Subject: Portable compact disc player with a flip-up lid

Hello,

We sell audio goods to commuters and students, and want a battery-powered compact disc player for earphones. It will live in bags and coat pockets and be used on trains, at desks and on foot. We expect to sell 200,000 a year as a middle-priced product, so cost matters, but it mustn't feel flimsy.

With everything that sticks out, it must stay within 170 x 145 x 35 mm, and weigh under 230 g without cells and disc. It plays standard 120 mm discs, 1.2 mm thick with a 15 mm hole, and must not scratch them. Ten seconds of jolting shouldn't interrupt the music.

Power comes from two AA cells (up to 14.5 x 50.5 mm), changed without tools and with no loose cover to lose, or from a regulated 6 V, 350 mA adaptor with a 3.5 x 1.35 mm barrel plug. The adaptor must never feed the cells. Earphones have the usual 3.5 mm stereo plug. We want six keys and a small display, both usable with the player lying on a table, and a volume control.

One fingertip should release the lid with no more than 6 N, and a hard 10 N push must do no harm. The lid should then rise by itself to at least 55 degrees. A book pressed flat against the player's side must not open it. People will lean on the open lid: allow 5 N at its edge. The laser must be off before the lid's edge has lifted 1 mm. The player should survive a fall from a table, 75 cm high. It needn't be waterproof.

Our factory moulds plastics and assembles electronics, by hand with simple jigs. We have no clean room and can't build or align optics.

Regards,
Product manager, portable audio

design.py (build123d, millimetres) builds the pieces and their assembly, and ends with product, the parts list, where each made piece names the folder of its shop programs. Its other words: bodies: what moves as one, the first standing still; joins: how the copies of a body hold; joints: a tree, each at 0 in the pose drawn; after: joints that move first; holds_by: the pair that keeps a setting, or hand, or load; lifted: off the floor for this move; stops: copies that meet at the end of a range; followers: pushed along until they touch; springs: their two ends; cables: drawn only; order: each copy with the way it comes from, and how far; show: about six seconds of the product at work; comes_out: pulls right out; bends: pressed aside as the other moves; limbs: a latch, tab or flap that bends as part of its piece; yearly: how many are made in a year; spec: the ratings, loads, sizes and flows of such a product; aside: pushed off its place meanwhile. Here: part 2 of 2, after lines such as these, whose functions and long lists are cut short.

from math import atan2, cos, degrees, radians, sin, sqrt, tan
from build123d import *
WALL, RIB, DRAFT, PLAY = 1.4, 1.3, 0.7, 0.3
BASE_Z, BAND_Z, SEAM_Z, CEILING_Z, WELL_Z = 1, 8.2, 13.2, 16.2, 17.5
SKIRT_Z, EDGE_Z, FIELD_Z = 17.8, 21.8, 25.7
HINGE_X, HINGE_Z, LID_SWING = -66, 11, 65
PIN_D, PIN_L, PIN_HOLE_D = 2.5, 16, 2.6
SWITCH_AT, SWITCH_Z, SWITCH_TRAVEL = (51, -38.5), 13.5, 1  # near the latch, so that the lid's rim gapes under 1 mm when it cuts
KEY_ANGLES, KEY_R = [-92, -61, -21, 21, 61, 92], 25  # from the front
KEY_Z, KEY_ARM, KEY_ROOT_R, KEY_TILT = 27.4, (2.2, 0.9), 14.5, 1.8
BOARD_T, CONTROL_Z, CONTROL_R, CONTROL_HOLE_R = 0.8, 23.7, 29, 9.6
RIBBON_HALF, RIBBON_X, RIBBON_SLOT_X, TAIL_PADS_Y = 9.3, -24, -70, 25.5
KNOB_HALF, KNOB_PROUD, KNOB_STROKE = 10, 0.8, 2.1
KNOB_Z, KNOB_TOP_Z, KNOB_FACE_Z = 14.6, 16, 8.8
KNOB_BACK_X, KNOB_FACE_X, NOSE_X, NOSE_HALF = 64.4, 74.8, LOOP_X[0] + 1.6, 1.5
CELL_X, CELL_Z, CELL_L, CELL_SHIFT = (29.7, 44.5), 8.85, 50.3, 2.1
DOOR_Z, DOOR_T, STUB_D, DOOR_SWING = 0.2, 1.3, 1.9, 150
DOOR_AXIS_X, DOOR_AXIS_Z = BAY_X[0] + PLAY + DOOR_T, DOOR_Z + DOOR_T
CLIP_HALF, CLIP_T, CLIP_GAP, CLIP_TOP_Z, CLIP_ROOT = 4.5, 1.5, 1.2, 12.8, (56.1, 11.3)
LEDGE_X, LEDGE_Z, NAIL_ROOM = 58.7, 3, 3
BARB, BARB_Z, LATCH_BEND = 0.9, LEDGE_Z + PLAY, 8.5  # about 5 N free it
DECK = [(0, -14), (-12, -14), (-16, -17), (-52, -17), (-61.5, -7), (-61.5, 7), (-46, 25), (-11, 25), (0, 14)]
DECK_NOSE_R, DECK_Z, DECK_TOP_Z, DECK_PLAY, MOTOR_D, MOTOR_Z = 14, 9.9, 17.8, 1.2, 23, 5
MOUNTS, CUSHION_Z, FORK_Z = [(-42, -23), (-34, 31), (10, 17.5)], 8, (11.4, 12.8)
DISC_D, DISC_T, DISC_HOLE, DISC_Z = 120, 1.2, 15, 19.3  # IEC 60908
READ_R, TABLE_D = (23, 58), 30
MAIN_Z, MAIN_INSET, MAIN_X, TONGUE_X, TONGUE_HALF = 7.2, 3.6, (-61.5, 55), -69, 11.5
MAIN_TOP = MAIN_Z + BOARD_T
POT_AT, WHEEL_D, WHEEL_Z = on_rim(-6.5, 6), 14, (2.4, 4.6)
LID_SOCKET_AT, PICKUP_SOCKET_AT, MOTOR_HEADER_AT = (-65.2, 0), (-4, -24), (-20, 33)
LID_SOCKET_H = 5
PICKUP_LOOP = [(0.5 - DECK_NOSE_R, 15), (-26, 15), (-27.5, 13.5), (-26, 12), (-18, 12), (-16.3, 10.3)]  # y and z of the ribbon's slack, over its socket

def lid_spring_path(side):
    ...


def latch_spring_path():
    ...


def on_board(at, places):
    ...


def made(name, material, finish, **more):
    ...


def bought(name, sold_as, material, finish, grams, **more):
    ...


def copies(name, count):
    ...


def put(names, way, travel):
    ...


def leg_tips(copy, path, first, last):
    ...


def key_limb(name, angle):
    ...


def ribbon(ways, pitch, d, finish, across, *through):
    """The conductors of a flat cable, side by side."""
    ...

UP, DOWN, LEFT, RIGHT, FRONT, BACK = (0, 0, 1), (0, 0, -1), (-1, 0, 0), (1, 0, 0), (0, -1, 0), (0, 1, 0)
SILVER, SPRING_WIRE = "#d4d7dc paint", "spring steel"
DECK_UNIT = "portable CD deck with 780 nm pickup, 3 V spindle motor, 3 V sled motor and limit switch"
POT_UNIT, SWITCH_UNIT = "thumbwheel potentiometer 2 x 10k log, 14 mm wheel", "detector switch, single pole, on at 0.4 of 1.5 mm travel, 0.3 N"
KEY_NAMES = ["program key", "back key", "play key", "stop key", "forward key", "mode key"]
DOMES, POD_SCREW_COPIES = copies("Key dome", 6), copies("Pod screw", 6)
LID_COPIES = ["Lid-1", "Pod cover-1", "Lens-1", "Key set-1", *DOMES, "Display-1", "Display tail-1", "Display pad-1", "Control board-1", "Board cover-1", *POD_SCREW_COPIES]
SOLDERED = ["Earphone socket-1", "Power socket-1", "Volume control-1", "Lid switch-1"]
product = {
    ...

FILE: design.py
    "pieces": {
        # The lid's rim lands first in many falls, and its arms bear the stop: it is PC-ABS, which is tough and takes the cases' paint
        **made("Bottom case", "ABS", SILVER), **made("Middle case", "ABS", SILVER), **made("Lid", "PC-ABS", SILVER),
        **made("Pod cover", "ABS", SILVER), **made("Board cover", "ABS", SILVER), **made("Key set", "ABS", "#a9aeb6 paint"),
        **made("Release knob", "ABS", "#a9aeb6 paint"), **made("Battery door", "ABS", SILVER),
        **made("Lens", "PVC", "clear"), **made("Display pad", "foam", "black foam"), **made("Cushion", "silicone", "black rubber"),
        **made("Control board", "FR4", "green plastic"), **made("Main board", "FR4", "green plastic"),
        **made("Left lid spring", SPRING_WIRE, "nickel", flexible=True), **made("Right lid spring", SPRING_WIRE, "nickel", flexible=True),
        **made("Latch spring", "stainless spring steel 301", "stainless steel", flexible=True),
        **made("Plus battery spring", SPRING_WIRE, "nickel", flexible=True), **made("Minus battery spring", SPRING_WIRE, "nickel", flexible=True),
        **made("Bridge battery spring", SPRING_WIRE, "nickel", flexible=True),
        **bought("Deck", DECK_UNIT, "steel and ABS", "black plastic", 42), **bought("Turntable", DECK_UNIT, "acetal", "dark grey plastic", 2),
        **bought("Pickup", DECK_UNIT, "zinc", "zinc steel", 6),
        **bought("Display", "segment LCD glass 26 x 16 x 2.8, 3 V, reflective", "glass", "#7f8f7a plastic", 2.9),
        **bought("Display tail", "heat-seal connector, 13 ways, 1 mm pitch", "PET", "black plastic", 0.02, flexible=True),
        **bought("Key dome", "snap dome switch 5 mm, 1.6 N, on adhesive tape", "stainless steel", "stainless steel", 0.01, flexible=True),
        **bought("Earphone socket", "audio jack socket for boards 3.5 mm, stereo, 5 mm high", "PA6", "green plastic", 0.5),
        **bought("Power socket", "DC barrel socket 3.5 x 1.35, for boards, 12 V 1 A, with switch", "PBT", "black plastic", 0.6),
        **bought("Volume control", POT_UNIT, "phenolic laminate", "zinc steel", 0.6), **bought("Volume wheel", POT_UNIT, "ABS", "black plastic", 0.3),
        **bought("Lid switch", SWITCH_UNIT, "PA6", "black plastic", 0.15), **bought("Switch plunger", SWITCH_UNIT, "acetal", "white plastic", 0.02),
        **bought("Disc", "compact disc 120 x 1.2", "PC", "chrome", 16, prop=True),
        "Cell": {"bought": "CELL AA"}, "Foot": {"bought": "FOOT 8x1.5"}, "Hinge pin": {"bought": f"ISO2338 {PIN_D}x{PIN_L}"},
        "Case screw": {"bought": "TAPPING 2x8"},
        **bought("Pod screw", "countersunk tapping screw 1.7 x 6, cross recess, type B", "steel", "zinc steel", 0.1,
                 threads=[{"male": True, "d": 1.7, "pitch": -0.64, "from": [0, 0, -0.8], "to": [0, 0, -6]}]),
    },
    "bodies": {
        "frame": ["Bottom case-1"],
        "lid": LID_COPIES,
        "knob": ["Release knob-1"], "door": ["Battery door-1"], "spindle": ["Turntable-1", "Disc-1"], "pickup": ["Pickup-1"],
        "wheel": ["Volume wheel-1"], "plunger": ["Switch plunger-1"], "inner cell": ["Cell-1"], "outer cell": ["Cell-2"],
    },
    "joins": [
        ["Lens-1", "Pod cover-1", "glue"], ["Display pad-1", "Control board-1", "glue"],
        ["Display tail-1", "Display-1", "glue"], ["Display tail-1", "Control board-1", "glue"],  # bonded by hot bar
        *[[dome, "Control board-1", "glue"] for dome in DOMES],  # held by adhesive tape over them
        *[[foot, "Bottom case-1", "glue"] for foot in copies("Foot", 2)],
        *[[part, "Main board-1", "solder"] for part in [*SOLDERED, "Plus battery spring-1", "Minus battery spring-1"]],
        ["Disc-1", "Turntable-1", "snap"],
    ],
    "joints": [
        {"name": "release", "type": "slide", "on": "frame", "moves": "knob", "at": [KNOB_FACE_X, 0, KNOB_Z], "axis": [-1, 0, 0], "range": [0, KNOB_STROKE]},
        {"name": "lid", "type": "hinge", "on": "frame", "moves": "lid", "at": [HINGE_X, 0, HINGE_Z], "axis": [0, -1, 0], "range": [0, LID_SWING], "after": {"release": KNOB_STROKE}},
        {"name": "door", "type": "hinge", "on": "frame", "moves": "door", "at": [DOOR_AXIS_X, 0, DOOR_AXIS_Z], "axis": [0, 1, 0], "range": [0, DOOR_SWING],
         "after": {"door latch": LATCH_BEND}, "lifted": True, "holds_by": "hand"},
        {"name": "spindle", "type": "hinge", "on": "frame", "moves": "spindle", "at": [0, 0, DISC_Z], "axis": DOWN},
        {"name": "sled", "type": "slide", "on": "frame", "moves": "pickup", "at": [-READ_R[0], 0, DECK_TOP_Z], "axis": [-1, 0, 0], "range": [0, READ_R[1] - READ_R[0]],
         "holds_by": ["Pickup-1", "Deck-1"]},
        {"name": "volume", "type": "hinge", "on": "frame", "moves": "wheel", "at": [*on_board(POT_AT, [(0, 0)])[0], MAIN_TOP + WHEEL_Z[0]], "axis": UP, "range": [-135, 135],
         "holds_by": ["Volume wheel-1", "Volume control-1"]},
        {"name": "lid switch", "type": "slide", "on": "frame", "moves": "plunger", "at": [*SWITCH_AT, SWITCH_Z], "axis": UP, "range": [0, SWITCH_TRAVEL]},  # 0.5 more is in hand
        *[{"name": body, "type": "slide", "on": "frame", "moves": body, "at": [x, 0, CELL_Z], "axis": DOWN, "range": [0, 18], "comes_out": True, "lifted": True,
           "after": {"door latch": LATCH_BEND, "door": DOOR_SWING}, "holds_by": pair}
          for body, x, pair in zip(("inner cell", "outer cell"), CELL_X, (["Bridge battery spring-1", "Cell-1"], ["Minus battery spring-1", "Cell-2"]))],
    ],
    "limbs": [
        *[key_limb(name, angle) for name, angle in zip(KEY_NAMES, KEY_ANGLES)],
        {"name": "door latch", "of": "Battery door-1", "box": [[CLIP_ROOT[0] - CLIP_T, -CLIP_HALF - 1, 0], [LEDGE_X + BARB + 0.5, CLIP_HALF + 1, CLIP_ROOT[1]]],
         "at": [CLIP_ROOT[0], 0, CLIP_ROOT[1]], "axis": [0, 1, 0], "range": [0, LATCH_BEND]},
    ],
    "stops": [
        *[{"joint": "release", "at": end, "between": ["Release knob-1", "Middle case-1"]} for end in (0, KNOB_STROKE)],
        {"joint": "lid", "at": LID_SWING, "between": ["Lid-1", "Middle case-1"]},
        {"joint": "door", "at": 0, "between": ["Battery door-1", "Middle case-1"]},
        {"joint": "door", "at": DOOR_SWING, "between": ["Battery door-1", "Bottom case-1"]},
    ],
    "followers": [{"joint": "lid switch", "between": ["Switch plunger-1", "Lid-1"], "toward": 1}],
    "bends": [*[[dome, "Key set-1"] for dome in DOMES], ["Bridge battery spring-1", "Cell-1"], ["Minus battery spring-1", "Cell-2"],
              ["Plus battery spring-1", "Cell-1"], ["Bridge battery spring-1", "Cell-2"]],
    "springs": [
        leg_tips("Left lid spring-1", lid_spring_path(-1), "frame", "lid"), leg_tips("Right lid spring-1", lid_spring_path(1), "frame", "lid"),
        leg_tips("Latch spring-1", latch_spring_path(), "knob", "frame"),
    ],
    "cables": [
        *ribbon(17, 1, 0.7, "white plastic", BACK, ("lid", (RIBBON_X, 0, CONTROL_Z - 0.35), LEFT), ("lid", (-56, 0, FIELD_Z - WALL - 0.7), LEFT),
                ("frame", (RIBBON_SLOT_X, 0, CEILING_Z), DOWN), ("frame", (TONGUE_X - 3.8, 0, MAIN_TOP + 1), DOWN), ("frame", (TONGUE_X - 2.2, 0, MAIN_Z - 1.5), RIGHT),
                ("frame", (TONGUE_X - 0.6, 0, MAIN_TOP + 1), UP), ("frame", (LID_SOCKET_AT[0] - 1.6, 0, CEILING_Z - 0.8), RIGHT), ("frame", (*LID_SOCKET_AT, MAIN_TOP + LID_SOCKET_H), DOWN)),
        *ribbon(16, 1, 0.7, "orange plastic", RIGHT, *[("frame", (PICKUP_SOCKET_AT[0], y, z), way) for (y, z), way in zip(PICKUP_LOOP, (FRONT, FRONT, DOWN, BACK, BACK, DOWN))],
                ("frame", (*PICKUP_SOCKET_AT, MAIN_TOP + 0.35), FRONT)),
        *ribbon(6, 1.5, 0.8, "red plastic", RIGHT, ("frame", (MOTOR_HEADER_AT[0], DECK[-2][1], FORK_Z[0]), BACK),
                ("frame", (MOTOR_HEADER_AT[0], MOTOR_HEADER_AT[1] - 3, CEILING_Z - 1.2), BACK), ("frame", (*MOTOR_HEADER_AT, MAIN_TOP), DOWN)),
    ],

    "order": [
        {"group": "control", "steps": [
            {"put": ["Control board-1"]}, put(DOMES, UP, 5), put("Display pad-1", UP, 5), put("Display tail-1", UP, 5), put("Display-1", UP, 8)]},
        {"group": "pod", "steps": [
            {"put": ["Pod cover-1"]}, put("Key set-1", DOWN, 12), put("@control", DOWN, 12), put("Board cover-1", DOWN, 12),
            put(POD_SCREW_COPIES[:3], DOWN, 10), put("Lens-1", UP, 5)]},
        {"group": "lid", "steps": [{"put": ["Lid-1"]}, put("@pod", UP, 15), put(POD_SCREW_COPIES[3:], DOWN, 20)]},
        {"group": "drive", "steps": [{"put": ["Deck-1", "Turntable-1", "Pickup-1"]}, put(copies("Cushion", 3), DOWN, 12)]},
        {"group": "top", "steps": [
            {"put": ["Middle case-1"]}, put("Release knob-1", DOWN, 10), {**put("@lid", UP, 15), "aside": {"Release knob-1": [-KNOB_STROKE, 0, 0]}},
            put(["Left lid spring-1", "Right lid spring-1"], DOWN, 12), put("Hinge pin-1", FRONT, 25), put("Hinge pin-2", BACK, 25), put("Latch spring-1", DOWN, 10)]},
        {"group": "electronics", "steps": [
            {"put": ["Main board-1"]}, put(["Earphone socket-1", "Power socket-1"], UP, 10), put(["Volume control-1", "Volume wheel-1"], UP, 10),
            put(["Lid switch-1", "Switch plunger-1"], UP, 10), put(["Plus battery spring-1", "Minus battery spring-1"], UP, 10)]},  # all soldered from below, in a jig
        {"put": ["Bottom case-1"]}, put("Battery door-1", UP, 20), put("Bridge battery spring-1", UP, 15), put("@electronics", UP, 20),
        put("@drive", UP, 15), put("@top", UP, 20), put(copies("Case screw", 5), DOWN, 15), put(copies("Foot", 2), DOWN, 5),
        {"put": ["Disc-1"], "path": [[0, 0, 5], [140, 0, 0]], "aside": {name: [0, 0, 40] for name in LID_COPIES + KEY_NAMES}},
        {**put(copies("Cell", 2), DOWN, 18), "aside": {name: [0, 0, -40] for name in ("Battery door-1", "door latch")}},
    ],
    "show": [
        {"move": {"play key": KEY_TILT}, "seconds": 0.3}, {"move": {"play key": 0}, "seconds": 0.3},
        {"move": {"spindle": 1800, "sled": 20, "volume": 90}, "seconds": 1, "steady": True},
        {"move": {"release": KNOB_STROKE, "spindle": 2300}, "seconds": 0.3, "steady": True},
        {"move": {"lid": LID_SWING, "spindle": 3200}, "seconds": 1.2, "steady": True},
        {"move": {"spindle": 3600}, "seconds": 1.4},
        {"move": {"lid": 0}, "seconds": 1.2}, {"move": {"release": 0}, "seconds": 0.3},
    ],
    "spec": {"size": [153, 128, 30], "grams": 200, "volts": 3,
             "loads": [{"joint": "lid", "newtons": 5}, {"joint": "door", "newtons": 5}, {"joint": "release", "newtons": 10}]},
}
